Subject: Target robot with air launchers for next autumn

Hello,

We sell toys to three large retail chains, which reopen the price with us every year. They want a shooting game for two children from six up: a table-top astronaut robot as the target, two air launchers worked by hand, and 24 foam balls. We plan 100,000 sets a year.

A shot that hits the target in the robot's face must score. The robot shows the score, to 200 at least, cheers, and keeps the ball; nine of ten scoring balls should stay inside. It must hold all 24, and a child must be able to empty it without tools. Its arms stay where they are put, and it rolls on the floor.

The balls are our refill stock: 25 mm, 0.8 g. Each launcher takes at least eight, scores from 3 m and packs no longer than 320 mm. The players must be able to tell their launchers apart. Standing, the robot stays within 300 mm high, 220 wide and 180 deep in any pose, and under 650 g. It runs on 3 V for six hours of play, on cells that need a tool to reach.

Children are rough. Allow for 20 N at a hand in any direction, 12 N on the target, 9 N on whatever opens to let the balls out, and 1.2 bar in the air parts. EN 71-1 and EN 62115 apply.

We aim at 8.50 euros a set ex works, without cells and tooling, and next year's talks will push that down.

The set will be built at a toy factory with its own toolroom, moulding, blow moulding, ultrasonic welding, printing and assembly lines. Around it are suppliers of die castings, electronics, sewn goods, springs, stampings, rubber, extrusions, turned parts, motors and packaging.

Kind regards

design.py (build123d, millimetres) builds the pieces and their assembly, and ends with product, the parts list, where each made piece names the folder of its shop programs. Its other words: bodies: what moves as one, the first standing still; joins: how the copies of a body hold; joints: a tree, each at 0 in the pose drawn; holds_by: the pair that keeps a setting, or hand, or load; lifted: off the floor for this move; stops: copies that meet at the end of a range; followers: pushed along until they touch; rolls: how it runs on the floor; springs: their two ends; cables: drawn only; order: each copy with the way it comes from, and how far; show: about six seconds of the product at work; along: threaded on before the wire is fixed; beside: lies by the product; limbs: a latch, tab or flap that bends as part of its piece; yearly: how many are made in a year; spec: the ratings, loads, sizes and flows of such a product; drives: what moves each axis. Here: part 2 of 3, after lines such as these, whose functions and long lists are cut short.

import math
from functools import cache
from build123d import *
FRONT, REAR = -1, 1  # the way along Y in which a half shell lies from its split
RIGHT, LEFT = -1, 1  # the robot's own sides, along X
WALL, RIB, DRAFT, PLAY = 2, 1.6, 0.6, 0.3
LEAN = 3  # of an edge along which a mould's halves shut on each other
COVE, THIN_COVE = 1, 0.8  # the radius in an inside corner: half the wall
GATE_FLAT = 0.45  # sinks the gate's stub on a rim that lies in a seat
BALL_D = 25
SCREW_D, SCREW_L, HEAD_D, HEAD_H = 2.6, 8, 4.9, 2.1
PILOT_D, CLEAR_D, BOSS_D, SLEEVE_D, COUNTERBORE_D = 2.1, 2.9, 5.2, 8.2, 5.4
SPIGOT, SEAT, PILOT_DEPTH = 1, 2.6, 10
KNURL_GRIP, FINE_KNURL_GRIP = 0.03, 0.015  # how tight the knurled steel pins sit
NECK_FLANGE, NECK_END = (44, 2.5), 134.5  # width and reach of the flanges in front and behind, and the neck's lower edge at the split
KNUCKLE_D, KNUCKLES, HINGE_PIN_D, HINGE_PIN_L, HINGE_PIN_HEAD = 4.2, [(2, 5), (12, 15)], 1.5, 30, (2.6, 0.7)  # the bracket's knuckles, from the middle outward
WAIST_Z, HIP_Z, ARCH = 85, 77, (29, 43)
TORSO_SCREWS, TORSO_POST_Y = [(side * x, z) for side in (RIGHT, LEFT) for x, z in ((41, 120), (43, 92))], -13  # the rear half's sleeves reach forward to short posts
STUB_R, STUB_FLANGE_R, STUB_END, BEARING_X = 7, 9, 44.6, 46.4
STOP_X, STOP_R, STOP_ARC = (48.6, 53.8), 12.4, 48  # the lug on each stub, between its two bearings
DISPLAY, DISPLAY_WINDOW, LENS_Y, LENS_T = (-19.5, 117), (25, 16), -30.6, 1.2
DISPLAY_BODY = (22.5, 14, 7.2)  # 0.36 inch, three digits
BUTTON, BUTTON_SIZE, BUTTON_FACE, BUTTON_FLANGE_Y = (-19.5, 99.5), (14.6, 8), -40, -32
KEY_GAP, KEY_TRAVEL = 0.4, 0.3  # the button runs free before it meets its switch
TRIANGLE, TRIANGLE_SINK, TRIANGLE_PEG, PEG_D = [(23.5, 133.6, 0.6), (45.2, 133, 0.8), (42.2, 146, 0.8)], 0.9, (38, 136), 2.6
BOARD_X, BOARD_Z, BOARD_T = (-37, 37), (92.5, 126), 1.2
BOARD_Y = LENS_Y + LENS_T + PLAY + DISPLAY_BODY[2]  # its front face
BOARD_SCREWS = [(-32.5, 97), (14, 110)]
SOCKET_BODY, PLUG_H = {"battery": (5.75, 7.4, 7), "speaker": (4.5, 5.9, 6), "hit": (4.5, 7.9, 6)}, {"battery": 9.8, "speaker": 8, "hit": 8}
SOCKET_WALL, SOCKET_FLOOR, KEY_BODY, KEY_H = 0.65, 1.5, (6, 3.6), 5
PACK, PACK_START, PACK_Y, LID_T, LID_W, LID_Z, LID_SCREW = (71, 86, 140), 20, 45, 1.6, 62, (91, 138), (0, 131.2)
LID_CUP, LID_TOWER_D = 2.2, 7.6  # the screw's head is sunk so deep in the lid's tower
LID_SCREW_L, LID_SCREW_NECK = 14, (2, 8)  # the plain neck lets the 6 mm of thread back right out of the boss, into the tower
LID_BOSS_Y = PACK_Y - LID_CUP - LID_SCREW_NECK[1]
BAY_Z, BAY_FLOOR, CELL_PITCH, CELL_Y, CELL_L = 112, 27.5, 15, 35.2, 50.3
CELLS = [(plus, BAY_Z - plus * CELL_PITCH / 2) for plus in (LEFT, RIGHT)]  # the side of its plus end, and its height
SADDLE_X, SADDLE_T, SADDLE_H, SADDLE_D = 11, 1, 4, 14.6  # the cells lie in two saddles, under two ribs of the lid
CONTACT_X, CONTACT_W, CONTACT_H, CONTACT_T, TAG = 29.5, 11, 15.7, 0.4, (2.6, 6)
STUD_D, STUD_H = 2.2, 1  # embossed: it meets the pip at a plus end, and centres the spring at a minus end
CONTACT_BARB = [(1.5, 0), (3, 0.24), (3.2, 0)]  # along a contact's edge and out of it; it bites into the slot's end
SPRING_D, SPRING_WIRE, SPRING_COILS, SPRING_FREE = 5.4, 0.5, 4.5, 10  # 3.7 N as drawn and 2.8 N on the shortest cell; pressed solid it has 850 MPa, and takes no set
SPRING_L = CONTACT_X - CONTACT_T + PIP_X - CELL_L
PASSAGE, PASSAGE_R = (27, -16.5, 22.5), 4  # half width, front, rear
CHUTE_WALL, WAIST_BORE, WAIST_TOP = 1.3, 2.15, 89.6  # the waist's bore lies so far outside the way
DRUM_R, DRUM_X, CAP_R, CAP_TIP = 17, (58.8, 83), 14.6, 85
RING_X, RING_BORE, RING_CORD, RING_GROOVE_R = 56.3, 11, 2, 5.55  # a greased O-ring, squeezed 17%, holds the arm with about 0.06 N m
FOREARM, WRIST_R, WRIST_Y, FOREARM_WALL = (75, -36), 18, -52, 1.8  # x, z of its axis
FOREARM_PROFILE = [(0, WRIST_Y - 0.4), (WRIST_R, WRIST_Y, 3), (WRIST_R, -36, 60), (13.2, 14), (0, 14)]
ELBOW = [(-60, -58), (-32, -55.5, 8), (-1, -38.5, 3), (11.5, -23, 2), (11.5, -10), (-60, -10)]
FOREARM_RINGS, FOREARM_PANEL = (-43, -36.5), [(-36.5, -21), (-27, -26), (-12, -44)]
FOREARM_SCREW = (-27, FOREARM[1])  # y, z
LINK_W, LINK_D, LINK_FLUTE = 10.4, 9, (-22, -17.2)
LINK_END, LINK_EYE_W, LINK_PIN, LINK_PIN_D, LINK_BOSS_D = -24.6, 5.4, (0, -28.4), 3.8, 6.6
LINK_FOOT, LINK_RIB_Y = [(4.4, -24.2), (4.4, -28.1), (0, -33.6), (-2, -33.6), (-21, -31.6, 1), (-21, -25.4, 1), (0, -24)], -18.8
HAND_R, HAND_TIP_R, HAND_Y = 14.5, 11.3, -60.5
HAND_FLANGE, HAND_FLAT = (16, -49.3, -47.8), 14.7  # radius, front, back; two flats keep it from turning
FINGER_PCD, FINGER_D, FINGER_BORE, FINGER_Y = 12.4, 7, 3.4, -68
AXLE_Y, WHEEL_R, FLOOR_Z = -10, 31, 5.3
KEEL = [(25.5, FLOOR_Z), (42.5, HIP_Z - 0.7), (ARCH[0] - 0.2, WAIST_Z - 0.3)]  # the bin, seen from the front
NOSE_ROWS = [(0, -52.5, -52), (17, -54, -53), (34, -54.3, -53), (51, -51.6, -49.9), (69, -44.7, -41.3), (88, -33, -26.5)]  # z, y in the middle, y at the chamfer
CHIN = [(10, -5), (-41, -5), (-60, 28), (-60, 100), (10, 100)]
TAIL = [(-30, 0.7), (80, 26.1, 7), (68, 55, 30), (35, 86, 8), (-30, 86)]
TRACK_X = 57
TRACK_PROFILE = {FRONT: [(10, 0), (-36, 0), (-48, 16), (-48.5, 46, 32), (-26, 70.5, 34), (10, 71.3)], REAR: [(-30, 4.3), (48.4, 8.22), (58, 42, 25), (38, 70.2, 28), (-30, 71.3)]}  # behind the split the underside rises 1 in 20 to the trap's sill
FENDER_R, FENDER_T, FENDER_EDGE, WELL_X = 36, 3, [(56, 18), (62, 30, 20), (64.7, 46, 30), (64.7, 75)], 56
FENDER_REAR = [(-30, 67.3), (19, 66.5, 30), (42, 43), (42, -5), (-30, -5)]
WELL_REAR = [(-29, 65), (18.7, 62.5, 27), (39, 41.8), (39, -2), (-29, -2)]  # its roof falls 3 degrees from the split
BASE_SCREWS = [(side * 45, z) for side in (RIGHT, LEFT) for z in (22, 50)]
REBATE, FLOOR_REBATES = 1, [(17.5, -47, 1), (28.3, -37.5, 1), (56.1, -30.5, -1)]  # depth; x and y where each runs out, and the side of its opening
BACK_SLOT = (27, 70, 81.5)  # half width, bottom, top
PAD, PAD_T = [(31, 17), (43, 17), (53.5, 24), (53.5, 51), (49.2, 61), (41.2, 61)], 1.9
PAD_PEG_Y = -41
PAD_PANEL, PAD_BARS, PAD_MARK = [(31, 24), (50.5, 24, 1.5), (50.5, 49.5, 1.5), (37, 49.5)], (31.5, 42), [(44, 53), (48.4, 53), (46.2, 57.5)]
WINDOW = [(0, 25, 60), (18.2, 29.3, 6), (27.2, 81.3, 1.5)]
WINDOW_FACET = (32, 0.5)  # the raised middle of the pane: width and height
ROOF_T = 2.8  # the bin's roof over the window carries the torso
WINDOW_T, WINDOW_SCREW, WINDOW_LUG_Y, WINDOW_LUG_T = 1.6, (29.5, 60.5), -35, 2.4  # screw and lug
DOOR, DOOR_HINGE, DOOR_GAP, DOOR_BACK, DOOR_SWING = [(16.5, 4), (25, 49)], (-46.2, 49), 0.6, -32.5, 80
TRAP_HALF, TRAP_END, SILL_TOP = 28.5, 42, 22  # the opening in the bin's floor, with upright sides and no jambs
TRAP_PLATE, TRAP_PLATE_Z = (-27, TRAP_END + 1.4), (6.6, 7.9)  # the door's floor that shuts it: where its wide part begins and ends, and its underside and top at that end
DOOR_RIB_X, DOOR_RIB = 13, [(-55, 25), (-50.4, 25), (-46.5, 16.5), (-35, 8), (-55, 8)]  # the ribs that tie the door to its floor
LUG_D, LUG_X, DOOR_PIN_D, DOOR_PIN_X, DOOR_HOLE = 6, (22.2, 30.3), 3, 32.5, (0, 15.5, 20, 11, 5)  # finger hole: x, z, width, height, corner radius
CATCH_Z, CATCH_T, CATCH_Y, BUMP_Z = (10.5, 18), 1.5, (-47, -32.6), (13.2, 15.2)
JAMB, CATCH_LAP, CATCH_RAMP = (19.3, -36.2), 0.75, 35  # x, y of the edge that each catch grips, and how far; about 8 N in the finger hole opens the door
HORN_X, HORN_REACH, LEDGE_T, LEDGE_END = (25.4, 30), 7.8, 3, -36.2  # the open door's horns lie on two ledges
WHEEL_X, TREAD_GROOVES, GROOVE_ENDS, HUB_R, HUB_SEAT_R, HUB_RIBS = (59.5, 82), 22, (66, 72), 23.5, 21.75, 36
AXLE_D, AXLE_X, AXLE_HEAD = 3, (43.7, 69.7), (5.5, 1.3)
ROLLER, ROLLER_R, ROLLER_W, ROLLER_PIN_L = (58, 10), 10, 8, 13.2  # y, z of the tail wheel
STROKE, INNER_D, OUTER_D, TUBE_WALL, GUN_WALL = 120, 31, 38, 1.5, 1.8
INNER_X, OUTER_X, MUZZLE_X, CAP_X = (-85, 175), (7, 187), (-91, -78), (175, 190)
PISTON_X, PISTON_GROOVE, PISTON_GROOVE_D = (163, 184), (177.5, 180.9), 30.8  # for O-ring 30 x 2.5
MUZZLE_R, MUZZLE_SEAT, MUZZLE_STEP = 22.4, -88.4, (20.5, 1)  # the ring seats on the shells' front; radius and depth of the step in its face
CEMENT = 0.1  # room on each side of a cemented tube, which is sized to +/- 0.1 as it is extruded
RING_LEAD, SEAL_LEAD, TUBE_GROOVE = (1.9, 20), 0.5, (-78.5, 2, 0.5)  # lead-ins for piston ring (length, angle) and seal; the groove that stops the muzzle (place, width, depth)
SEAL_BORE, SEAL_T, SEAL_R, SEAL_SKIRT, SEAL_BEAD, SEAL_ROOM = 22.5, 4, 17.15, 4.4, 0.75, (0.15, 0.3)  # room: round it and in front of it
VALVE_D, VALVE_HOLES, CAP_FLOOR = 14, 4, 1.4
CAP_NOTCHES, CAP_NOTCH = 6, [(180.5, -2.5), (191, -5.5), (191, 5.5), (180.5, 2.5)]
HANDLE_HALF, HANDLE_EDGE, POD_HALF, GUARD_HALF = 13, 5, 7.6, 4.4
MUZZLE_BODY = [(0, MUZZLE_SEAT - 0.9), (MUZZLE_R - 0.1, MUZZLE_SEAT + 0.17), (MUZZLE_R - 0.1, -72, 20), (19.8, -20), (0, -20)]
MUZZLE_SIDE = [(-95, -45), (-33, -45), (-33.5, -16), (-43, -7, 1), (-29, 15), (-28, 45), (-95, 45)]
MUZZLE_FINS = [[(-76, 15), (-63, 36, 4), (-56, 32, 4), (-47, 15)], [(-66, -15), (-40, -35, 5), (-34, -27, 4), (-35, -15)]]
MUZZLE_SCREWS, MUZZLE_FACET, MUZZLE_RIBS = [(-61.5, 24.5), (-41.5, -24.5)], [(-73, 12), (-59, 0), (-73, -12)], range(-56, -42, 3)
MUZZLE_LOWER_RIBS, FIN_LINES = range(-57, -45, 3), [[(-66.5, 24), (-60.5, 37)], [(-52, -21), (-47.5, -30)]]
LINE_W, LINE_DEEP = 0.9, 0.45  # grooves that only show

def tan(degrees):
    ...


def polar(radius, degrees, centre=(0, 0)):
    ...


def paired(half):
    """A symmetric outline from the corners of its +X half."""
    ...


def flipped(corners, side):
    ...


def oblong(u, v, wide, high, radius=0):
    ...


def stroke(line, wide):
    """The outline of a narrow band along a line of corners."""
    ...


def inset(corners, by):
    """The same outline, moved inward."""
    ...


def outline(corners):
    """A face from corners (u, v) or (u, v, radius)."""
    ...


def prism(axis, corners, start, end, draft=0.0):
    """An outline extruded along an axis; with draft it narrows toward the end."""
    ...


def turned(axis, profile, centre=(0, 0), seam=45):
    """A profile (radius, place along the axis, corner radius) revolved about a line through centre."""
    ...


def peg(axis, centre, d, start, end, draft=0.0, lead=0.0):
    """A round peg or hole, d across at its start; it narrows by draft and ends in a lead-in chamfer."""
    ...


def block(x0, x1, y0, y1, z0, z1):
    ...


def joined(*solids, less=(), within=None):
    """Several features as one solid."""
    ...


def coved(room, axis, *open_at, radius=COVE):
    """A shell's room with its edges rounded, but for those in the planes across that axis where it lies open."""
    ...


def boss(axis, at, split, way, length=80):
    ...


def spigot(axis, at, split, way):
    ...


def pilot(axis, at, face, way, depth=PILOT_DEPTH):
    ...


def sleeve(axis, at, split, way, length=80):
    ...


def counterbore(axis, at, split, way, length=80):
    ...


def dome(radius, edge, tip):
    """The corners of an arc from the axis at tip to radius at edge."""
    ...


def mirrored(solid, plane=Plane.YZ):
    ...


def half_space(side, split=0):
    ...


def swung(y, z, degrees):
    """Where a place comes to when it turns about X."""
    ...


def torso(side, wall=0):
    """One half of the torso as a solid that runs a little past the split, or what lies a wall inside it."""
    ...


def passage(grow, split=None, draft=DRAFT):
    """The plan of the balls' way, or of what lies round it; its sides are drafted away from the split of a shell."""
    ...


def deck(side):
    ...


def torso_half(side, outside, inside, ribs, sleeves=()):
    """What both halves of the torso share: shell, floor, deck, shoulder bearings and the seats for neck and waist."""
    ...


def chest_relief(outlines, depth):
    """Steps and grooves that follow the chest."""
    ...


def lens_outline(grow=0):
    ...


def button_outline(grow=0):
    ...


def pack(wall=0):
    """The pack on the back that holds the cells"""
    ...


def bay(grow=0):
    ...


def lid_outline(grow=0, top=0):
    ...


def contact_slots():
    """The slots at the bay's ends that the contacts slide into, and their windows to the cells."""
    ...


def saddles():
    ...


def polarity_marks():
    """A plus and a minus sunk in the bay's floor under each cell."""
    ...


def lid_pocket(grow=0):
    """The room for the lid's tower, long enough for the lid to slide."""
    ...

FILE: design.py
def make_torso_rear():
    seat, grip = PACK_Y - LID_T, LID_SCREW_L - LID_SCREW_NECK[1]
    ribs = [bay(RIB), lid_pocket(RIB), boss("Y", LID_SCREW, LID_BOSS_Y - grip - 1.7, REAR, grip + 1)]
    round_bay = coved(joined(pack(WALL), less=[deck(REAR), *ribs[:2]]), "Y", PACK_START, BAY_FLOOR - RIB, LID_BOSS_Y - RIB, radius=THIN_COVE)
    with BuildPart() as shell:
        add(torso_half(REAR, [pack()], [round_bay], ribs, [sleeve("Y", at, TORSO_POST_Y, REAR) for at in TORSO_SCREWS]))
        add([sleeve("Y", at, TORSO_POST_Y, REAR, -TORSO_POST_Y) for at in TORSO_SCREWS])
        add([prism("Y", lid_outline(0.2, 8), seat, PACK_Y + 1), lid_pocket(), coved(bay(), "Y", PACK_Y + 1, radius=THIN_COVE), block(-6, 6, seat - 3, seat, LID_Z[0] - 2.3, LID_Z[0] + 4.3)], mode=Mode.SUBTRACT)
        add([*contact_slots(), *polarity_marks()], mode=Mode.SUBTRACT)
        add(saddles())
        add([prism("Y", oblong(CONTACT_X - 0.5, z, 1, TAG[0] + 0.6), BAY_FLOOR + 0.5, BAY_FLOOR - 3) for _, z in CELLS], mode=Mode.SUBTRACT)
        add([pilot("Y", LID_SCREW, LID_BOSS_Y, FRONT, grip + 0.7), *(counterbore("Y", at, TORSO_POST_Y, REAR) for at in TORSO_SCREWS)], mode=Mode.SUBTRACT)
    return shell.part


def make_left_triangle():
    with BuildPart() as plate:
        add(joined(prism("Y", TRIANGLE, -45, -10), within=torso(FRONT, -0.7), less=[torso(FRONT, TRIANGLE_SINK - 0.04)]))
        add(chest_relief([inset(TRIANGLE, 1.5)], -0.3), mode=Mode.SUBTRACT)
        add(joined(peg("Y", TRIANGLE_PEG, PEG_D, -32, -22.5, lead=0.3), within=torso(FRONT, 0.3)))
    return plate.part


def make_right_triangle():
    return mirrored(make_left_triangle())


def make_lens():
    with BuildPart() as lens:
        add(prism("Y", lens_outline(), LENS_Y, LENS_Y + LENS_T))
    return lens.part


def button_face(wall=0):
    """The button's face leans as the chest does."""
    x, _ = BUTTON
    return prism("Z", [(x + 12, BUTTON_FACE - 12 * tan(12) + wall), (x + 12, -20), (x - 12, -20), (x - 12, BUTTON_FACE + 12 * tan(12) + wall)], 90, 110)


def make_button():
    back = BUTTON_FLANGE_Y + 1.2
    with BuildPart() as button:
        add(joined(prism("Y", button_outline(), BUTTON_FLANGE_Y, -45, 1), within=button_face()))
        fillet(button.faces().sort_by(Axis.Y)[0].edges(), 0.7)
        add(prism("Y", oblong(*BUTTON, BUTTON_SIZE[0] + 1.4, BUTTON_SIZE[1] + 3, 3), BUTTON_FLANGE_Y, back))  # flange
        add(joined(prism("Y", button_outline(-1.2), back, -45, 1), within=button_face(1.5)), mode=Mode.SUBTRACT)
        add(peg("Y", BUTTON, 2.6, BUTTON_FACE + 1, BOARD_Y - KEY_H - KEY_GAP, 1))  # stem
    return button.part


def make_board():
    """Lies flat, parts side up; its X and Y are the robot's X and Z."""
    with BuildPart() as board:
        with BuildSketch():
            with Locations((sum(BOARD_X) / 2, sum(BOARD_Z) / 2)):
                RectangleRounded(BOARD_X[1] - BOARD_X[0], BOARD_Z[1] - BOARD_Z[0], 1.5)
            with Locations(*BOARD_SCREWS):
                Circle(CLEAR_D / 2, mode=Mode.SUBTRACT)
        extrude(amount=BOARD_T)
    return board.part


def make_display():
    wide, high, thick = DISPLAY_BODY
    with BuildPart() as display:
        Box(wide, high, thick, align=(Align.CENTER, Align.CENTER, Align.MIN))
        with BuildSketch(Plane.XY.offset(thick)) as segments:
            with GridLocations(wide / 3, 0, 3, 1):
                with GridLocations(0, 4.2, 1, 3):
                    Rectangle(3.2, 0.9)
                with GridLocations(4.4, 4.2, 2, 2):
                    Rectangle(0.9, 3.3)
        extrude(segments.sketch, amount=-0.3, mode=Mode.SUBTRACT)
    return display.part


def make_key():
    """Tactile switch 6 x 6 x 5."""
    with BuildPart() as key:
        Box(KEY_BODY[0], KEY_BODY[0], KEY_BODY[1], align=(Align.CENTER, Align.CENTER, Align.MIN))
        add(peg("Z", (0, 0), 3.6, KEY_BODY[1] - 1 - KEY_TRAVEL, KEY_H), mode=Mode.SUBTRACT)
    return key.part


def make_key_plunger():
    with BuildPart() as plunger:
        add(peg("Z", (0, 0), 3.5, KEY_BODY[1] - 1, KEY_H, lead=0.2))
    return plunger.part


def jst_socket(lead):
    """Upright; the slot keys the plug."""
    wide, long, high = SOCKET_BODY[lead]
    with BuildPart() as socket:
        Box(wide, long, high, align=(Align.CENTER, Align.CENTER, Align.MIN))
        add([prism("Z", oblong(0, 0, wide - 2 * SOCKET_WALL, long - 2 * SOCKET_WALL), SOCKET_FLOOR, high), block(0, wide, -0.6, 0.6, SOCKET_FLOOR, high)], mode=Mode.SUBTRACT)
    return socket.part


def jst_plug(lead):
    (wide, long, high), grip = SOCKET_BODY[lead], 0.04
    with BuildPart() as plug:
        add([prism("Z", oblong(0, 0, wide - 2 * SOCKET_WALL + grip, long - 2 * SOCKET_WALL + grip), SOCKET_FLOOR, high), block(0, wide / 2 - 0.05, -0.55, 0.55, SOCKET_FLOOR, high)])
        add(prism("Z", oblong(0, 0, wide - 0.1, long - 0.1), high, PLUG_H[lead]))
    return plug.part


def make_socket():
    return jst_socket("speaker")


def make_plug():
    return jst_plug("speaker")


def make_xh_socket():
    return jst_socket("battery")


def make_xh_plug():
    return jst_plug("battery")


def make_three_way_socket():
    return jst_socket("hit")


def make_three_way_plug():
    return jst_plug("hit")


def make_battery_lid():
    seat = PACK_Y - LID_T
    with BuildPart() as lid:
        add(prism("Y", lid_outline(), seat, PACK_Y))
        add([block(-5.7, 5.7, seat - 1.5, seat - 0.1, LID_Z[0] - 2, LID_Z[0] + 2), block(-5.7, 5.7, seat - 1.5, seat + 0.1, LID_Z[0], LID_Z[0] + 2)])  # tongue
        add([prism("Y", oblong(0, BAY_Z + k * 3, 16, 1.2, 0.5), PACK_Y - 0.4, PACK_Y + 1) for k in (-1, 0, 1)], mode=Mode.SUBTRACT)  # thumb grip
        add([prism("Y", oblong(side * SADDLE_X, BAY_Z, SADDLE_T, 1.5 * CELL_PITCH), seat, CELL_Y + SADDLE_D / 2) for side in (RIGHT, LEFT)])
        add(peg("Y", LID_SCREW, LID_TOWER_D, seat, LID_BOSS_Y, 1))
        add([peg("Y", LID_SCREW, COUNTERBORE_D, PACK_Y, PACK_Y - LID_CUP, 1), peg("Y", LID_SCREW, LID_SCREW_NECK[0] + 0.2, LID_BOSS_Y, PACK_Y), peg("Y", LID_SCREW, SCREW_D + 1.2, LID_BOSS_Y, PACK_Y - LID_CUP - 1.4, 1)], mode=Mode.SUBTRACT)
    return lid.part


def contact(places, tag):
    """A plate in XY, from the bay's floor at x = 0 to the lid, with an embossed stud at each place along Y."""
    def stud(y, foot):
        return turned("Z", [(0, foot), (STUD_D / 2 + STUD_H, foot), (STUD_D / 2, foot + STUD_H), (0, foot + STUD_H)], (CELL_Y - BAY_FLOOR, y))
    wide = max(places) - min(places) + CONTACT_W
    with BuildPart() as plate:
        with BuildSketch():
            edge = [(x, wide / 2 + out) for x, out in [(0, 0), *CONTACT_BARB, (CONTACT_H, 0)]]
            add(outline([*((x, -y) for x, y in edge), *edge[::-1]]))
            if tag:
                add(outline(oblong(-TAG[1] / 2, 0, TAG[1], TAG[0])))
                with Locations((1.5 - TAG[1], 0)):
                    Circle(0.6, mode=Mode.SUBTRACT)
        extrude(amount=CONTACT_T)
        add([stud(y, CONTACT_T) for y in places])
        add([stud(y, 0) for y in places], mode=Mode.SUBTRACT)
    return plate.part


def make_contact():
    return contact([0], True)


def make_bridge_contact():
    return contact([-CELL_PITCH / 2, CELL_PITCH / 2], False)


def make_battery_spring():
    with BuildPart() as spring:
        with BuildSketch():
            Circle(SPRING_D / 2)
            Circle(SPRING_D / 2 - SPRING_WIRE, mode=Mode.SUBTRACT)
        extrude(amount=SPRING_L)
    return spring.part


def chute_body(grow):
    """The chute's bore, or what lies round it; it widens downward."""
    return prism("Z", passage(0.2 + grow), NECK_END - 0.2, WAIST_Z, -0.52)


def make_chute():
    """It stands in the base's waist, under the neck."""
    fit = WAIST_BORE - 0.2
    with BuildPart() as chute:
        add(joined(chute_body(CHUTE_WALL), less=[block(-40, 40, -40, 40, WAIST_Z - 1, WAIST_TOP + 0.5)]))
        add([prism("Z", passage(fit + 2.4), WAIST_TOP, WAIST_TOP + CHUTE_WALL), prism("Z", passage(fit), WAIST_TOP, WAIST_Z + 1, 4)])
        add(chute_body(0), mode=Mode.SUBTRACT)
    return chute.part


# ---------------------------------------------------------------- arms, about the shoulder axis
def drum_hollow():
    inner, outer = DRUM_X
    return turned("X", [(0, STUB_END + 1.5), (3.6, STUB_END + 1.5), (3.8, inner + WALL), (CAP_R - 0.6, inner + WALL, 1), (CAP_R - 0.4, outer - 3), (CAP_R + 0.05, outer - 3), (CAP_R + 0.1, outer - 1), (CAP_R + 0.6, outer), (CAP_R + 0.6, outer + 9), (0, outer + 9)])


def both_ways(corners, deep):
    """An outline in XZ, drafted away from y = 0 on both sides."""
    return [prism("Y", corners, 0, side * deep, 1) for side in (FRONT, REAR)]


def make_left_shoulder_drum():
    inner, outer = DRUM_X
    groove = RING_CORD * 0.65
    stub = [(0, STUB_END - 0.5), (STUB_FLANGE_R, STUB_END), (STUB_FLANGE_R, BEARING_X - 0.25), (STUB_R, BEARING_X - 0.2), (STUB_R, RING_X - groove - 0.05), (RING_GROOVE_R, RING_X - groove), (RING_GROOVE_R, RING_X + groove), (STUB_R, RING_X + groove + 0.05), (STUB_R, inner - 0.6)]
    lug = [(0, 0), polar(STOP_R, -90 - STOP_ARC / 2), (0, -STOP_R), polar(STOP_R, -90 + STOP_ARC / 2)]
    link = oblong(FOREARM[0], (LINK_END + 2 - DRUM_R) / 2, LINK_W, 2 - DRUM_R - LINK_END)  # the upper arm
    with BuildPart() as drum:
        add(turned("X", [*stub, (DRUM_R, inner, 0.8), (DRUM_R, outer, 1.2), (0, outer + 0.3)], seam=90))
        add(joined(*both_ways(oblong(sum(STOP_X) / 2, -STOP_R / 2, STOP_X[1] - STOP_X[0], STOP_R + 2), STUB_R), within=prism("X", lug, STUB_END, inner)))
        add(both_ways(link, LINK_D / 2))
        add([joined(prism("X", LINK_FOOT, 70, 80), within=half) for half in both_ways(oblong(FOREARM[0], LINK_PIN[1], LINK_EYE_W, 16), 22)])
        add([prism("Y", oblong(FOREARM[0] + way * (LINK_W - WALL) / 4, sum(LINK_FLUTE) / 2, LINK_W / 2 - 1.5 * WALL, LINK_FLUTE[1] - LINK_FLUTE[0]), side, side * LINK_D, -1) for way in (-1, 1) for side in (FRONT, REAR)], mode=Mode.SUBTRACT)
        add([drum_hollow(), peg("X", LINK_PIN, LINK_PIN_D + 0.1, 70, 82)], mode=Mode.SUBTRACT)
    return drum.part


def make_right_shoulder_drum():
    return mirrored(make_left_shoulder_drum())


def make_drum_cap():
    outer = DRUM_X[1]
    with BuildPart() as cap:
        add(turned("X", [*dome(CAP_R - 0.6, outer + 0.4, CAP_TIP), (CAP_R - 0.05, outer - 0.2), (CAP_R, outer - 2.6), (CAP_R - 0.3, outer - 3), (CAP_R - 1.5, outer - 3), *dome(CAP_R - 1.6, outer - 1, CAP_TIP - RIB)[::-1]]))
        add(block(outer - 4, CAP_TIP, -CAP_R, CAP_R, -CAP_R - 1, GATE_FLAT - CAP_R), mode=Mode.SUBTRACT)
    return cap.part


def beside(way):
    """One side of the forearm's split."""
    return block(FOREARM[0], FOREARM[0] + way * 40, -90, 40, -80, 0)


def forearm(way, wall=0):
    """One half of the left forearm as a solid, or what lies a wall inside it; way is -1 toward the body."""
    front, *barrel, back = inset(FOREARM_PROFILE, wall)
    barrel = [(0, front[1]), *barrel, (0, back[1])]
    return joined(turned("Y", barrel, FOREARM, 90), within=prism("X", inset(ELBOW, wall), FOREARM[0], FOREARM[0] + way * 22, 3))


def forearm_notches():
    """The holes on the forearm's split: for the hand and the upper arm."""
    radius, front, back = HAND_FLANGE
    wrist = turned("Y", [(0, WRIST_Y - 1), (HAND_R + 0.15, WRIST_Y - 1), (HAND_R + 0.15, front - 0.2), (radius + 0.2, front - 0.15), (radius + 0.2, back + 0.15), (radius - 2, back + 0.2), (radius - 2, back + 3), (0, back + 3)], FOREARM, 90)
    return [joined(wrist, within=prism("Y", oblong(*FOREARM, 2 * HAND_FLAT + 0.2, 40), -60, -40)), *(prism("X", oblong(0, LINK_END + 4.8, LINK_D + PLAY + 0.4, 10.4), FOREARM[0], FOREARM[0] + way * (LINK_W / 2 + 0.15), LEAN) for way in (-1, 1))]


def forearm_room(way, walls):
    """The hollow of a forearm half, rounded where the walls that stand in it meet the shell."""
    with BuildPart() as room:
        add(forearm(way, FOREARM_WALL))
        add(walls, mode=Mode.SUBTRACT)
        fillet([edge for edge in room.edges(Select.NEW) if abs(edge.center().X - FOREARM[0]) > 0.01], THIN_COVE)
    return room.part


def forearm_half(way):
    split = FOREARM[0]
    post = boss("X", FOREARM_SCREW, split, way) if way > 0 else sleeve("X", FOREARM_SCREW, split, way)
    wrist = prism("X", oblong(WRIST_Y, FOREARM[1], 2 * (HAND_FLANGE[2] + 1.5 - WRIST_Y), 50), split, split + way * 22, -DRAFT)
    grooves = [*(turned("Y", oblong(WRIST_R, y, 1, 0.9), FOREARM, 90) for y in FOREARM_RINGS),
               joined(prism("X", [*FOREARM_PANEL, *((y + 1.2, z + 0.3) for y, z in reversed(FOREARM_PANEL))], split + way * 9, split + way * 22), less=[forearm(way, 0.4)])]
    cheek, radius = LINK_EYE_W / 2 + 0.15, LINK_BOSS_D / 2 if way < 0 else LINK_PIN_D / 2 + 0.3
    seat = [tuple(Vector(LINK_PIN) + Vector(swung(a, b, -39)))[:2] + (r,) for a, b, r in ((-radius, -radius, radius - 0.1), (8, -radius, 0), (8, radius, 0), (-radius, radius, radius - 0.1))]  # the pin's boss runs into the elbow's wall
    gusset = oblong(LINK_RIB_Y / 2, LINK_PIN[1] - 0.4, -LINK_RIB_Y, RIB - 0.4)
    rib, foot = prism("X", oblong(LINK_RIB_Y, FOREARM[1], RIB - 0.4, 40), split, split + way * 22, -DRAFT), prism("X", inset(LINK_FOOT, -0.08), split - cheek, split + cheek)
    with BuildPart() as shell:
        add(forearm(way))
        add(joined(forearm_room(way, [post, wrist, rib]), foot & rib, less=[prism("X", seat, split + way * cheek, split + way * 22, -DRAFT), prism("X", gusset, split + way * (cheek + 0.5), split + way * 22, -DRAFT)]), mode=Mode.SUBTRACT)
        add([*grooves, *forearm_notches()], mode=Mode.SUBTRACT)
        if way > 0:
            add([spigot("X", FOREARM_SCREW, split, way), peg("X", LINK_PIN, LINK_PIN_D, split + cheek + 0.5, split - cheek - 4, 0.5, 0.4)])
            add(pilot("X", FOREARM_SCREW, split - SPIGOT, way), mode=Mode.SUBTRACT)
        else:
            add([counterbore("X", FOREARM_SCREW, split, way), peg("X", LINK_PIN, LINK_PIN_D + 0.1, split, split - cheek - 6, 0.6)], mode=Mode.SUBTRACT)
    return shell.part


def make_left_forearm_outer():
    return forearm_half(1)


def make_left_forearm_inner():
    return forearm_half(-1)


def make_right_forearm_outer():
    return mirrored(forearm_half(1))


def make_right_forearm_inner():
    return mirrored(forearm_half(-1))


def finger_bores():
    return [peg("Y", polar(FINGER_PCD / 2, angle), FINGER_BORE, FINGER_Y - 0.1, HAND_Y, 1.5) for angle in (90, 210, 330)]


def make_hand():
    """About its own axis Y."""
    radius, front, back = HAND_FLANGE
    with BuildPart() as hand:
        add(turned("Y", [(0, HAND_Y), (HAND_TIP_R, HAND_Y, 1), (HAND_R - 0.1, WRIST_Y - 1.5, 4), (HAND_R, front), (radius, front), (radius, back), (HAND_R - RIB, back), (HAND_R - RIB - 0.1, WRIST_Y - 1.2, 2.4), (HAND_TIP_R - 1, HAND_Y + RIB, COVE), (0, HAND_Y + RIB)]))
        add([turned("Y", [(0, HAND_Y + 0.5), (FINGER_D / 2 + 0.5, HAND_Y + 0.5), (FINGER_D / 2, HAND_Y - 1.5), (FINGER_D / 2 - 0.6, FINGER_Y, 0.5), (0, FINGER_Y)], polar(FINGER_PCD / 2, angle)) for angle in (90, 210, 330)])
        add([*finger_bores(), *(block(way * HAND_FLAT, way * 20, front - 1, back + 1, -10, 10) for way in (-1, 1))], mode=Mode.SUBTRACT)
        add(block(-radius, radius, front - 1, back + 1, -radius - 1, GATE_FLAT - radius), mode=Mode.SUBTRACT)
    return hand.part


# ---------------------------------------------------------------- base
def along_line(line, z):
    """The x of a slanted line at that height."""
    (x0, z0), (x1, z1) = line[0][:2], line[1][:2]
    return x0 + (x1 - x0) * (z - z0) / (z1 - z0)


def height_on(line, x):
    """The height of a slanted line at that place."""
    return along_line([(corner[1], corner[0]) for corner in line], x)


@cache
def nose(wall=0):
    sections = []
    for k, (z, middle, edge) in enumerate(NOSE_ROWS):
        before, after = NOSE_ROWS[max(k - 1, 0)], NOSE_ROWS[min(k + 1, len(NOSE_ROWS) - 1)]
        back = wall * math.hypot(1, (after[2] - before[2]) / (after[0] - before[0]))
        x = along_line(KEEL, z) - 4.5 - 0.4 * wall
        corners = [Vector(*c, z) for c in paired([(x, edge + back), (x + 9, edge + back + 9), (x + 9, 0)])]
        sections.append(Wire([*(Edge.make_line(a, b) for a, b in zip(corners, corners[1:])), Edge.make_bezier(corners[-1], (0, 2 * middle - edge + back, z), corners[0])]))
    return Solid.make_loft(sections)


@cache
def belly(side, wall=0):
    """One half of the ball bin as a solid, or what lies a wall inside it."""
    keel = prism("Y", inset(paired(KEEL), wall), AXLE_Y, AXLE_Y + side * 90, DRAFT)
    solid = joined(keel, within=prism("X", inset(CHIN if side == FRONT else TAIL, wall), -60, 60))
    return joined(solid, within=nose(wall)) if side == FRONT else solid

def track(side, way, wall=0):
    """One half of a mock track housing, or what lies a wall inside it; its inner side stands upright beside the trap."""
    foot = TRAP_HALF if wall else {FRONT: KEEL[0][0] - 1.5, REAR: TRAP_HALF - 1.4}[side]
    knee, floor = height_on(KEEL, foot + WALL), FLOOR_Z if side == FRONT else 0
    corners = [(foot, floor), (TRACK_X - 0.35 * wall, floor), (TRACK_X - 0.35 * wall, 75), (along_line(KEEL, 75) - WALL, 75), (foot, knee)]
    return joined(prism("Y", flipped(inset(corners, wall), way), AXLE_Y, AXLE_Y + side * 70, DRAFT), within=prism("X", inset(TRACK_PROFILE[side], wall), -60, 60))


def trap(side):
    """The opening in the bin's floor, and the room over it."""
    def shaft(high, end):
        return prism("Y", oblong(0, 0, 2 * TRAP_HALF, 2 * high), AXLE_Y, end, DRAFT)
    if side == REAR:
        return coved(shaft(30, TRAP_END), "Y", AXLE_Y)
    return joined(shaft(30, -60), within=prism("X", inset(TRACK_PROFILE[FRONT], WALL), -60, 60))


def arch(side, way, wall, start):
    """A fender as a solid, or the wheel well under it."""
    if side == FRONT:
        return peg("X", (AXLE_Y, WHEEL_R), 2 * (FENDER_R - wall), way * start, way * 120)
    return prism("X", WELL_REAR if wall else FENDER_REAR, way * start, way * 120)


def wheel_well(side, way):
    plan = [(WELL_X, AXLE_Y), (WELL_X + 60 * tan(DRAFT), AXLE_Y + side * 60), (120, AXLE_Y + side * 60), (120, AXLE_Y)]
    return coved(joined(arch(side, way, FENDER_T, 50), within=prism("Z", flipped(plan, way), -30, 80)), "Y", AXLE_Y)


def fender(side, way):
    low = FENDER_EDGE if side == FRONT else [(WELL_X, 43), (FENDER_EDGE[-1][0], 47, 3), FENDER_EDGE[-1]]
    return joined(arch(side, way, 0, WELL_X - 0.5), within=prism("Y", flipped([*low, (50, 75), (50, low[0][1])], way), AXLE_Y, AXLE_Y + side * 60, DRAFT))


def rebates(x, far, level, up, inward=1):
    """A shallow rebate above (1) or below (-1) a level along both edges of an opening, which lies inward (1) or outward (-1) of them.
    It runs out at x, far, so that the mould's halves shut on a lean"""
    wider, over = inward * abs(far - AXLE_Y) * tan(LEAN), x - inward * 3
    depth = prism("Y", oblong(0, level + up * 5, 200, 10), AXLE_Y, far, DRAFT)
    return [prism("Z", flipped([(x + wider, AXLE_Y), (x, far), (over, far), (over, AXLE_Y)], way), level - 10, level + 10) & depth for way in (RIGHT, LEFT)]


def base_rebates(side):
    """Behind the split on top of the waist's bore; in front of it under the door's jambs, the trap and the wheel wells."""
    if side == REAR:
        return rebates(PASSAGE[0] + WAIST_BORE, PASSAGE[2] - PASSAGE_R + 2, WAIST_TOP - REBATE, 1)
    return [cut for x, far, inward in FLOOR_REBATES for cut in rebates(x, far, FLOOR_Z + REBATE, -1, inward)]


def base_notches(side):
    """What lies open to the base's split: wheel wells, axle seats and the waist's bore."""
    return [*base_rebates(side), *(wheel_well(side, way) for way in (RIGHT, LEFT)), *(peg("X", (AXLE_Y, WHEEL_R), AXLE_D + PLAY, way * 42, way * 58) for way in (RIGHT, LEFT)), prism("Z", passage(WAIST_BORE, AXLE_Y), WAIST_Z - 6, WAIST_TOP + 30)]


def track_room(side, way):
    """The hollow of a track housing, round its two screw posts and the rib between them that carries the axle."""
    posts = [(boss if side == FRONT else sleeve)("Y", at, AXLE_Y, side) for at in BASE_SCREWS if at[0] * way > 0]
    rib = prism("Y", oblong(way * (AXLE_X[0] + 1.1), (BASE_SCREWS[0][1] + BASE_SCREWS[1][1]) / 2, 1.4, BASE_SCREWS[1][1] - BASE_SCREWS[0][1]), AXLE_Y, AXLE_Y + side * 70, -DRAFT)
    return coved(joined(track(side, way, WALL), less=[rib, *posts]), "Y", AXLE_Y)


def base_half(side, ribs=()):
    """What both halves of the base share: bin, track housings with fenders and axle ribs, and the waist that the torso grips."""
    groove = WAIST_Z + WALL + 0.35
    flange = prism("Y", oblong(0, (groove + WAIST_TOP) / 2, 80, WAIST_TOP - groove), AXLE_Y, AXLE_Y + side * 40, 0.52)
    neck = joined(prism("Z", passage(WAIST_BORE + WALL, AXLE_Y), WAIST_Z - 3, WAIST_TOP - 1), prism("Z", passage(WAIST_BORE + WALL + 2.5, AXLE_Y), groove, WAIST_TOP) & flange, within=half_space(side, AXLE_Y))
    with BuildPart() as shell:
        add(belly(side))
        add([track(side, way) for way in (RIGHT, LEFT)])
        if side == REAR:  # the valleys between bin and track housings, above the sill
            fillet([edge for edge in shell.edges(Select.NEW) if edge.center().Y > AXLE_Y + 1 and edge.center().Z > SILL_TOP], COVE)
        add([neck, *(fender(side, way) for way in (RIGHT, LEFT))])
        add(joined(coved(belly(side, WALL), "Y", AXLE_Y), trap(side), *(track_room(side, way) for way in (RIGHT, LEFT)), less=ribs), mode=Mode.SUBTRACT)
        add(base_notches(side), mode=Mode.SUBTRACT)
    return shell.part


def door_edge(grow, low, high):
    """The door's half outline between two heights."""
    return [(along_line(DOOR, z) + grow, z) for z in (low, high)]


def belly_openings():
    """The openings for window, door and the door's lugs."""
    z = DOOR_HINGE[1]
    return [prism("Y", inset(paired(WINDOW), -PLAY), -60, -28), prism("Y", paired(door_edge(DOOR_GAP + (AXLE_Y - DOOR_BACK) * tan(DRAFT), 2, z)), AXLE_Y, -60, DRAFT), prism("Y", oblong(0, z + 0.1, 2 * (LUG_X[1] + PLAY) + 0.2, LUG_D + 1.2), LEDGE_END + 0.2, -60, DRAFT)]


def catch_way():
    """The upright faces that the catches' bumps slide along"""
    return prism("Y", oblong(0, sum(BUMP_Z) / 2 - 0.5, 2 * JAMB[0], 7), JAMB[1] + 0.1, -60, DRAFT)


def pad_holes():
    return [peg("Y", at, PEG_D + 0.3, -52, PAD_PEG_Y + 0.5, DRAFT) for at in BASE_SCREWS]


def make_base_front():
    y, z = DOOR_HINGE
    roof = prism("Y", paired([*inset(paired(KEEL), ROOF_T)[2:0:-1], (KEEL[1][0] - 1, KEEL[1][1] - ROOF_T), (KEEL[1][0], WAIST_Z)]), AXLE_Y, -60, -DRAFT)
    ribs, pocket = [roof], DOOR_PIN_D / 2 + 0.2
    for way in (RIGHT, LEFT):  # hinge block, ledge, window boss and the jamb that the door's catch grips
        jamb = [*door_edge(0, FLOOR_Z, CATCH_Z[1] + 1), (JAMB[0] + 2.2, CATCH_Z[1] + 1), (JAMB[0] + RIB, FLOOR_Z)]
        ribs += [prism("Y", oblong(way * (LUG_X[1] + 3), z, 6, 2 * pocket + 4.6), y + pocket, -60, -1), prism("Y", oblong(way * LUG_X[1], z - LUG_D / 2 - LEDGE_T / 2 - 0.2, 14, LEDGE_T + 0.4), LEDGE_END, -60, -DRAFT),
                 boss("Y", (way * WINDOW_SCREW[0], WINDOW_SCREW[1]), WINDOW_LUG_Y, FRONT), prism("Y", flipped(jamb, way), JAMB[1], -60, -1)]
    teeth = joined(*(prism("Y", oblong(way * along_line(KEEL, high), high, 4, 2), -60, -30) for way in (RIGHT, LEFT) for high in range(23, 48, 6)), within=prism("X", inset(TRACK_PROFILE[FRONT], -0.8), -60, 60), less=[prism("X", inset(TRACK_PROFILE[FRONT], 0.8), -60, 60)])
    with BuildPart() as shell:
        add(base_half(FRONT, ribs))
        add(joined(teeth, less=[belly(FRONT, 1)]))
        add([*belly_openings(), catch_way()], mode=Mode.SUBTRACT)
        add(prism("Z", paired([(DOOR_PIN_X - 0.3, y - pocket), (DOOR_PIN_X + PLAY, y - pocket + 0.6), (DOOR_PIN_X + PLAY, y + pocket + 0.1)]), z - pocket, z + pocket), mode=Mode.SUBTRACT)  # the pins' pockets
        add([spigot("Y", at, AXLE_Y, FRONT) for at in BASE_SCREWS])
        add([*pad_holes(), *(pilot("Y", at, AXLE_Y + SPIGOT, FRONT) for at in BASE_SCREWS), *(pilot("Y", (way * WINDOW_SCREW[0], WINDOW_SCREW[1]), WINDOW_LUG_Y, FRONT, 7.6) for way in (RIGHT, LEFT))], mode=Mode.SUBTRACT)
    return shell.part


def back_slot():
    half, low, high = BACK_SLOT
    return prism("Y", paired([(half - 4, low, 9), (half, high)]), 24, 70, -DRAFT)


def make_base_rear():
    y, sill = ROLLER[0], TRAP_END + WALL
    skeg = [(sill, FLOOR_Z + 0.9), (y + 4.5, FLOOR_Z + 1.4, 4), (y + 7, 23.5), (sill, height_on(TAIL, sill) + 0.7)]
    with BuildPart() as shell:
        add(base_half(REAR))
        add(joined(block(-TRAP_HALF, TRAP_HALF, TRAP_END - COVE, sill, TRAP_PLATE_Z[1], SILL_TOP), less=[belly(REAR, 1), trap(REAR)]))  # the trap's sill; the shut door lies under it
        fillet(shell.edges(Select.NEW).filter_by_position(Axis.Y, sill - 0.1, sill + 0.1).sort_by(SortBy.LENGTH)[-1], COVE)
        for way in (RIGHT, LEFT):  # fork of the tail wheel
            add(joined(prism("X", skeg, -20, 20), within=prism("Y", oblong(way * (ROLLER_W / 2 + 1.5), 0, 1.9, 80), y + 8, sill, -0.52)))
            fillet(shell.edges(Select.NEW), COVE)
        add([back_slot(), peg("X", ROLLER, AXLE_D - KNURL_GRIP, -10, 10), *(counterbore("Y", at, AXLE_Y, REAR) for at in BASE_SCREWS)], mode=Mode.SUBTRACT)
    return shell.part


def track_skin(out):
    return prism("X", inset(TRACK_PROFILE[FRONT], -out), 20, 60)


def make_left_pad():
    bars = [prism("Y", oblong(39, z, 18, 5.5, 1), -60, -20) for z in PAD_BARS]
    with BuildPart() as pad:
        add(joined(prism("Y", PAD, -60, -25), within=track_skin(PAD_T), less=[track_skin(0.04)]))
        add(joined(prism("Y", PAD_PANEL, -60, -25), prism("Y", PAD_MARK, -60, -25), less=[*bars, track_skin(PAD_T - 0.5)]), mode=Mode.SUBTRACT)
        add([joined(peg("Y", at, PEG_D + 0.2, -52, PAD_PEG_Y, DRAFT, 0.3), within=track_skin(0.6)) for at in BASE_SCREWS[2:]])
    return pad.part


def make_right_pad():
    return mirrored(make_left_pad())


def window_prism(wall=0):
    return prism("Y", inset(paired(WINDOW), wall), WINDOW_LUG_Y + RIB + 6, -60, DRAFT)


def window_lugs(start, end, draft=0):
    x, z = WINDOW_SCREW
    low = DOOR_HINGE[1] - 2.5
    return prism("Y", paired([(DOOR_PIN_X + 0.5, low), (x + 4, z + 4, 2)]), start, end, draft)


def make_window():
    y, z = DOOR_HINGE
    cheeks = joined(window_prism(), within=window_lugs(WINDOW_LUG_Y + 0.5, -60, -LEAN))
    with BuildPart() as window:
        add(joined(window_prism(), within=nose(-0.3), less=[joined(nose(2.8), less=[cheeks])]))
        add(joined(window_prism() & prism("Y", oblong(0, 55, WINDOW_FACET[0], 80), -30, -60, DRAFT), within=nose(-0.3 - WINDOW_FACET[1]), less=[nose(0.5)]))
        add(window_lugs(WINDOW_LUG_Y, WINDOW_LUG_Y + WINDOW_LUG_T))
        add(joined(window_prism(WINDOW_T), within=nose(WINDOW_T - 0.3)), mode=Mode.SUBTRACT)
        add([prism("Y", oblong(way * (DOOR_PIN_X - 0.7), z, 2, 4.4), WINDOW_LUG_Y + 0.5, y + DOOR_PIN_D / 2 + 0.25, 1) for way in (RIGHT, LEFT)])  # posts that shut the door's pins in
        add([peg("Y", (way * WINDOW_SCREW[0], WINDOW_SCREW[1]), CLEAR_D, WINDOW_LUG_Y - 1, WINDOW_LUG_Y + 3) for way in (RIGHT, LEFT)], mode=Mode.SUBTRACT)
    return window.part


def catch_bump():
    """x, y of the bump on a catch arm: its holding ramp, its crest and its lead-in."""
    x, y = JAMB
    foot, crest = along_line(DOOR, BUMP_Z[0]) - 1, y + 0.2 + CATCH_LAP / tan(CATCH_RAMP)
    return [(foot, crest - (x + CATCH_LAP - foot) / tan(CATCH_RAMP)), (x + CATCH_LAP, crest), (x + CATCH_LAP, crest + 0.4), (x - 0.5, CATCH_Y[1] - 0.1), (foot, CATCH_Y[1] - 0.1)]


def door_horn():
    """y, z of the horn on a lug, with the door shut; its tip lies on the ledge when the door is open"""
    drop = LUG_D / 2 + 0.45
    return [tuple(Vector(DOOR_HINGE) + Vector(swung(y, z, DOOR_SWING)))[:2] for y, z in ((0, -2.6), (HORN_REACH, -drop), (HORN_REACH + 0.8, 2.1 - drop), (0.3, 2.3))]


def door_floor():
    """The door's floor as a slab; it tapers toward the sill"""
    end, (low, high) = TRAP_PLATE[1], TRAP_PLATE_Z
    taper = (end + 60) * tan(0.55)
    return prism("X", [(-60, low - taper), (end, low), (end, high), (-60, high + taper)], -TRAP_HALF, TRAP_HALF)


def make_door():
    y, z = DOOR_HINGE
    clear = paired([(0, WINDOW[0][1] - 0.9, 60), (18.8, 27.5, 6.5), (22.1, 44), (LUG_X[0] + 0.5, z + 5)])
    side_view = [(DOOR_BACK, FLOOR_Z), (DOOR_BACK, CATCH_Z[1] + 0.5), (y + 2.6, z), (y - LUG_D / 2, z), (y - 3.8, z - 5), (-54, 35), (-60, 35), (-60, FLOOR_Z)]
    (start, end), wide = TRAP_PLATE, TRAP_HALF - 0.7
    plan = [prism("Y", paired(DOOR), DOOR_BACK, start, -DRAFT), prism("Y", oblong(0, 0, 2 * wide, 30), start, end, DRAFT)]
    gusset = prism("X", [(y - 3.5, z - 25), (y + 4.6, z - 8.5), (y + 2.4, z - 1), (y + 2.4, z + 2), (y - 3.5, z + 2)], -40, 40)
    stiles = [prism("Y", flipped([*door_edge(1, 19, z + 1), *door_edge(-3.4, 19, z + 1)[::-1]], way), -54, y + 4.8, DRAFT) for way in (RIGHT, LEFT)]
    with BuildPart() as door:
        add(joined(prism("Y", paired(DOOR), DOOR_BACK, -60, DRAFT), within=belly(FRONT), less=[joined(belly(FRONT, WALL), less=[door_floor(), *(stile - (nose(4.6) - gusset) for stile in stiles)])]))
        for way in (RIGHT, LEFT):
            arm = flipped([*door_edge(-0.2, *CATCH_Z), *door_edge(-CATCH_T - 0.35, *CATCH_Z)[::-1]], way)
            add(joined(prism("Y", arm, -54, CATCH_Y[1], 0.52), within=belly(FRONT, 1.2)))  # catch
            add(prism("Z", flipped(catch_bump(), way), *BUMP_Z))
        add(prism("X", side_view, -40, 40), mode=Mode.INTERSECT)
        add(door_floor().moved(Location((0, 0, -2))) - door_floor(), mode=Mode.SUBTRACT)
        add([joined(door_floor(), within=part) for part in plan])
        add([joined(prism("Y", oblong(way * DOOR_RIB_X, 16, 1.2, 20), -35, -55, -DRAFT), within=prism("X", DOOR_RIB, -20, 20) & belly(FRONT, 1.2)) for way in (RIGHT, LEFT)])
        for way in (RIGHT, LEFT):
            add([peg("X", DOOR_HINGE, LUG_D, way * (LUG_X[0] - 1), way * LUG_X[1]), peg("X", DOOR_HINGE, DOOR_PIN_D, way * LUG_X[1], way * DOOR_PIN_X, lead=0.4)])
            add(prism("X", door_horn(), way * HORN_X[0], way * HORN_X[1]))
        add(prism("Y", clear, -41, -60, DRAFT), mode=Mode.SUBTRACT)
        add(prism("Y", oblong(*DOOR_HOLE), -44, -60, DRAFT), mode=Mode.SUBTRACT)
    return door.part


# ---------------------------------------------------------------- wheels, about their own axis X
def make_wheel():
    inner, outer = WHEEL_X
    tread = [(WHEEL_R, inner), (WHEEL_R - 0.3, outer, 8), (HUB_SEAT_R, outer)]
    bore = (AXLE_D - KNURL_GRIP) / 2
    with BuildPart() as wheel:
        add(turned("X", [*tread, (HUB_SEAT_R - 0.12, 72, COVE), (0, 72), (0, AXLE_X[1]), (bore, AXLE_X[1]), (bore, WELL_X + 1.2), (bore + 0.4, WELL_X + 0.6), (3.4, WELL_X + 0.6), (3.6, 70, COVE), (HUB_SEAT_R + RIB, 70, 2.6), (HUB_SEAT_R + RIB + 0.2, outer - 2.7, 0.7), (25, outer - 2.7, 1.2), (WHEEL_R - 2.2, 73.7, 4), (WHEEL_R - WALL, inner)], seam=90 / TREAD_GROOVES * 2))
        band = [(WHEEL_R - 0.8, inner), (WHEEL_R - 1.1, outer - 0.8, 7.2), (HUB_SEAT_R - 1, outer - 0.8), (HUB_SEAT_R - 1, outer + 2), (WHEEL_R + 2, outer + 2), (WHEEL_R + 2, inner)]
        grooves = [joined(prism("Z", [(x, r, *rest) for r, x, *rest in band], -1, 1), within=prism("Y", [(end, -0.6, 0.5), (outer + 1, -0.85), (outer + 1, 0.85), (end, 0.6, 0.5)], 0, 40)) for end in GROOVE_ENDS]
        add([grooves[k % 2].rotate(Axis.X, k * 360 / TREAD_GROOVES) for k in range(TREAD_GROOVES)], mode=Mode.SUBTRACT)
    return wheel.part


def make_hub():
    outer = WHEEL_X[1]
    face = [(0, outer - 7.2), (8, outer - 7.8, 3), (19, outer + 1.3, 7), (HUB_R, outer + 1.3, 0.9), (HUB_R, outer)]
    with BuildPart() as hub:
        add(turned("X", [*face, (HUB_SEAT_R - 0.05, outer), (HUB_SEAT_R - 0.12, outer - 5), (HUB_SEAT_R - 0.4, outer - 5.6), (HUB_SEAT_R - 1.3, outer - 5.6), (HUB_SEAT_R - 1.4, outer - 0.3), (19.4, outer - 0.4), (8.5, outer - 9.4), (0, outer - 8.8)], seam=180 / HUB_RIBS))
        rib = prism("Z", [(outer - 7.3, 9.2), (outer - 6, 9.4), (outer - 0.4, 16.2), (outer - 1.2, 16.6)], -0.45, 0.45)
        add([rib.rotate(Axis.X, k * 360 / HUB_RIBS) for k in range(HUB_RIBS)])
    return hub.part


def pin_profile(d, length, head):
    """A headed pin along Z, from under its head."""
    head_d, head_h = head
    return [(0, -head_h), (head_d / 2 - head_h / 5, -head_h), (head_d / 2, -0.8 * head_h), (head_d / 2, 0), (d / 2, 0), (d / 2, length - d / 7), (0.4 * d, length), (0, length)]


def headed_pin(d, length, head):
    with BuildPart() as pin:
        add(turned("Z", pin_profile(d, length, head)))
    return pin.part


def make_stub_axle():
    """Knurled at the tip"""
    return headed_pin(AXLE_D, AXLE_X[1] - AXLE_X[0], AXLE_HEAD)


def make_tail_pin():
    """Knurled under the head"""
    return headed_pin(AXLE_D, ROLLER_PIN_L, AXLE_HEAD)


def make_hinge_pin():
    """Knurled under the head"""
    return headed_pin(HINGE_PIN_D, HINGE_PIN_L, HINGE_PIN_HEAD)


def make_tail_wheel():
    half, bore = ROLLER_W / 2, AXLE_D / 2 + 0.15
    side = [(bore + 0.05, half), (3.3, half), (3.4, 1), (ROLLER_R - 2, 1), (ROLLER_R - 1.9, half - 0.4), (ROLLER_R - 0.1, half - 0.4, 0.8)]
    with BuildPart() as wheel:
        add(turned("X", [(bore, 0), *side, (ROLLER_R, 0), *((r, -x, *rest) for r, x, *rest in reversed(side))]))
    return wheel.part


def make_ball():
    with BuildPart() as ball:
        Sphere(BALL_D / 2)
    return ball.part


# ---------------------------------------------------------------- launcher
def make_inner_tube():
    (front, back), (at, wide, deep), outer = INNER_X, TUBE_GROOVE, INNER_D / 2
    groove = [(outer, at - wide / 2), (outer - deep, at - wide / 2), (outer - deep, at + wide / 2), (outer, at + wide / 2)]
    with BuildPart() as pipe:
        add(turned("X", [(outer - TUBE_WALL, front), (outer - SEAL_LEAD, front), (outer, front + SEAL_LEAD), *groove, (outer, back), (outer - TUBE_WALL, back)]))
    return pipe.part


def make_outer_tube():
    """Both mouths open wider than the piston ring stands, so it goes on either way round; the cones are deburred, and the ring is greased."""
    (front, back), (long, angle), bore = OUTER_X, RING_LEAD, OUTER_D / 2 - TUBE_WALL
    with BuildPart() as pipe:
        add(turned("X", [(bore, front + long), (bore + long * tan(angle), front), (OUTER_D / 2, front), (OUTER_D / 2, back), (bore + long * tan(angle), back), (bore, back - long)]))
    return pipe.part


def make_piston():
    """Cemented into the inner tube; its cross keeps the last ball off the air way"""
    (front, back), (a, b), seat = PISTON_X, PISTON_GROOVE, INNER_X[1]
    spigot_r, rim, root = INNER_D / 2 - TUBE_WALL - CEMENT, OUTER_D / 2 - TUBE_WALL - 0.25, PISTON_GROOVE_D / 2
    relief = [(spigot_r, seat + 1.1, 0.5), (spigot_r + 1.1, seat)]  # rounds the shoulder's root, and lets the tube's square end seat
    with BuildPart() as piston:
        add(turned("X", [(spigot_r - 1.6, front), (spigot_r - 0.5, front), (spigot_r - 0.11, front + 0.8), *relief, (rim, seat), (rim, a - 0.1), (root, a, 0.4), (root, b, 0.4), (rim, b + 0.1), (rim, back - 0.3), (rim - 0.3, back), (spigot_r - 1.3, back)], seam=90))
        add([prism("X", oblong(0, 0, *size), front, front + 5, 1) for size in ((2 * spigot_r - 2.2, 1.6), (1.6, 2 * spigot_r - 2.2))])
    return piston.part


def make_guide_collar():
    """Guides the inner tube and ends the stroke"""
    seat, end, bore, fit = OUTER_X[0], INNER_X[1] - STROKE, INNER_D / 2 + 0.2, OUTER_D / 2 - TUBE_WALL - CEMENT
    taper = (end - seat) * tan(0.55)
    with BuildPart() as collar:
        add(turned("X", [(bore + taper, seat - WALL), (OUTER_D / 2 + 1.8, seat - WALL), (OUTER_D / 2 + 1.8, seat), (fit, seat, 0.7), (fit - taper, end - 0.4), (fit - taper - 0.3, end), (bore, end)]))
    return collar.part


def make_end_cap():
    (front, back), floor, fit = CAP_X, OUTER_X[1], OUTER_D / 2 + CEMENT
    with BuildPart() as cap:
        add(turned("X", [(0, floor), (fit, floor), (fit + 0.11, front + 0.5), (fit + 0.5, front), (fit + 2.3, front), (fit + 2, back, 3), (10, back), (8.6, floor + CAP_FLOOR), (0, floor + CAP_FLOOR)]))
        add(turned("X", [(13.3, floor + 0.5), (14.9, floor + 0.5), (14.8, PISTON_X[1]), (13.4, PISTON_X[1])]))  # the piston's stop
        notch = joined(prism("Z", CAP_NOTCH, 0, 30), less=[peg("X", (0, 0), 2 * (fit + 1.7), front, back + 2, 1)])
        add([notch.rotate(Axis.X, k * 360 / CAP_NOTCHES) for k in range(CAP_NOTCHES)], mode=Mode.SUBTRACT)
        add([peg("X", at, 2.4, floor - 1, back) for at in [(0, 0), *(polar(4.3, k * 360 / VALVE_HOLES) for k in range(VALVE_HOLES))]], mode=Mode.SUBTRACT)  # air inlet
    return cap.part


def make_inlet_valve():
    floor = OUTER_X[1]
    with BuildPart() as valve:
        add(turned("X", [(0, floor - 1.4), (VALVE_D / 2, floor - 0.5), (VALVE_D / 2, floor), (1.2, floor), (1.2, floor + CAP_FLOOR), (1.7, floor + CAP_FLOOR), (1, floor + 2.6), (0, floor + 2.6)]))
    return valve.part


def make_muzzle_seal():
    """Its lip holds the front ball until the air pops it out, and its skirt is pulled over the tube's end"""
    back, bore, crest = INNER_X[0], SEAL_BORE / 2, INNER_X[0] + SEAL_SKIRT / 2
    skirt = [(INNER_D / 2 - 0.05, back), (INNER_D / 2 - 0.05, back + SEAL_SKIRT), (SEAL_R, back + SEAL_SKIRT)]
    bead = [(SEAL_R, crest + 1), (SEAL_R + SEAL_BEAD + 0.1, crest, 0.6), (SEAL_R, crest - 1)]
    with BuildPart() as seal:
        add(turned("X", [(INNER_D / 2 - TUBE_WALL, back), *skirt, *bead, (SEAL_R, back - SEAL_T), (bore, back - SEAL_T, 0.5), (bore, back - SEAL_T + 1.6, 0.5)]))
    return seal.part


def make_muzzle_ring():
    (front, back), (step_r, step), bore, floor, end = MUZZLE_X, MUZZLE_STEP, SEAL_R + SEAL_ROOM[0], INNER_X[0] - SEAL_T - SEAL_ROOM[1], INNER_X[0] + SEAL_SKIRT
    inner = [(bore + 1.4, MUZZLE_SEAT), (bore + 1.3, end), (bore + 0.75, end), (bore + 0.03, end - 1.2), (bore - 0.04, floor)]  # the sleeve round the seal
    with BuildPart() as ring:
        add(turned("X", [(14.8, front), (step_r, front, 0.5), (step_r + 0.3, front + step), (MUZZLE_R + 2.4, front + step, 2), (MUZZLE_R + 2.7, back, 0.8), (MUZZLE_R + 0.4, back), (MUZZLE_R + 0.05, back - 0.6), (MUZZLE_R - 0.05, MUZZLE_SEAT), *inner, (14.5, floor)]))
    return ring.part


def body_of(profile, side_view, side, wall, centre=(0, 0)):
    """One half of a round body with a shaped end, or what lies a wall inside it."""
    front, *rest, back = inset(profile, wall)
    return joined(turned("X", [(0, front[1]), *rest, (0, back[1])], centre, 90), within=prism("Y", inset(side_view, wall), 0, side * 32, 1))


def pod(corners, side, wall=0):
    return prism("Y", inset(corners, wall), 0, side * (POD_HALF - wall), 4)


def screwed(shell, places, side, ribs):
    """A launcher shell from its outside and its room: pilots in the left one, counterbores in the right."""
    outside, room, cuts = shell
    with BuildPart() as half:
        add(outside)
        add(joined(room, less=[*ribs, *((boss if side == FRONT else sleeve)("Y", at, 0, side, 20) for at in places)]), mode=Mode.SUBTRACT)
        add(cuts, mode=Mode.SUBTRACT)
        if side == FRONT:
            add([spigot("Y", at, 0, side) for at in places])
            add([pilot("Y", at, SPIGOT, side, 7.2) for at in places], mode=Mode.SUBTRACT)
        else:
            add([counterbore("Y", at, 0, side, 30) for at in places], mode=Mode.SUBTRACT)
    return half.part


def bulkhead(x, side):
    return prism("Y", oblong(x, 0, 1.4, 46), 0, side * 32, -DRAFT)


def muzzle_body(side, wall=0):
    return joined(body_of(MUZZLE_BODY, MUZZLE_SIDE, side, wall), *(pod(fin, side, wall * 0.85) for fin in MUZZLE_FINS))


def muzzle_notch():
    """The seat of the tube, with a land that lies in its groove, and room in front for the ring's sleeve."""
    (at, wide, deep), seat, mouth = TUBE_GROOVE, INNER_D / 2 + CEMENT, SEAL_R + 1.8
    return turned("X", [(0, -100), (mouth, -100), (mouth, at - 3), (seat - deep, at - 3), (seat - deep, at + wide), (seat, at + wide), (seat, -10), (0, -10)], seam=90)


def lines(paths, side, start, end):
    """Grooves along these lines, between two distances from the split."""
    return [prism("Y", stroke(path, LINE_W), side * start, side * end, -1) for path in paths]


def muzzle_room(side):
    body = joined(body_of(MUZZLE_BODY, MUZZLE_SIDE, side, GUN_WALL), less=[bulkhead(TUBE_GROOVE[0], side)])
    return joined(*(coved(room, "Y", 0, radius=THIN_COVE) for room in (body, *(pod(fin, side, GUN_WALL * 0.85) for fin in MUZZLE_FINS))))


def muzzle_half(side):
    ribs = [prism("Y", [(x - 9, -13), (x - 8, -13), (x + 12, 17), (x + 11, 17)], side * 9, side * 30) for x in MUZZLE_RIBS]
    lower = lines([[(x + 3, -13.6), (x + 10, -18)] for x in MUZZLE_LOWER_RIBS], side, 9, 20)
    relief = joined(prism("Y", MUZZLE_FACET, side * 9, side * 30), *ribs, *lower, less=[body_of(MUZZLE_BODY, oblong(-50, 0, 120, 90), side, 0.5)])
    cuts = [muzzle_notch(), relief, *lines(FIN_LINES, side, POD_HALF - LINE_DEEP, POD_HALF + 0.1)]
    return screwed((muzzle_body(side), muzzle_room(side), cuts), MUZZLE_SCREWS, side, [])


def make_muzzle_left():
    return muzzle_half(FRONT)


def make_muzzle_right():
    return muzzle_half(REAR)
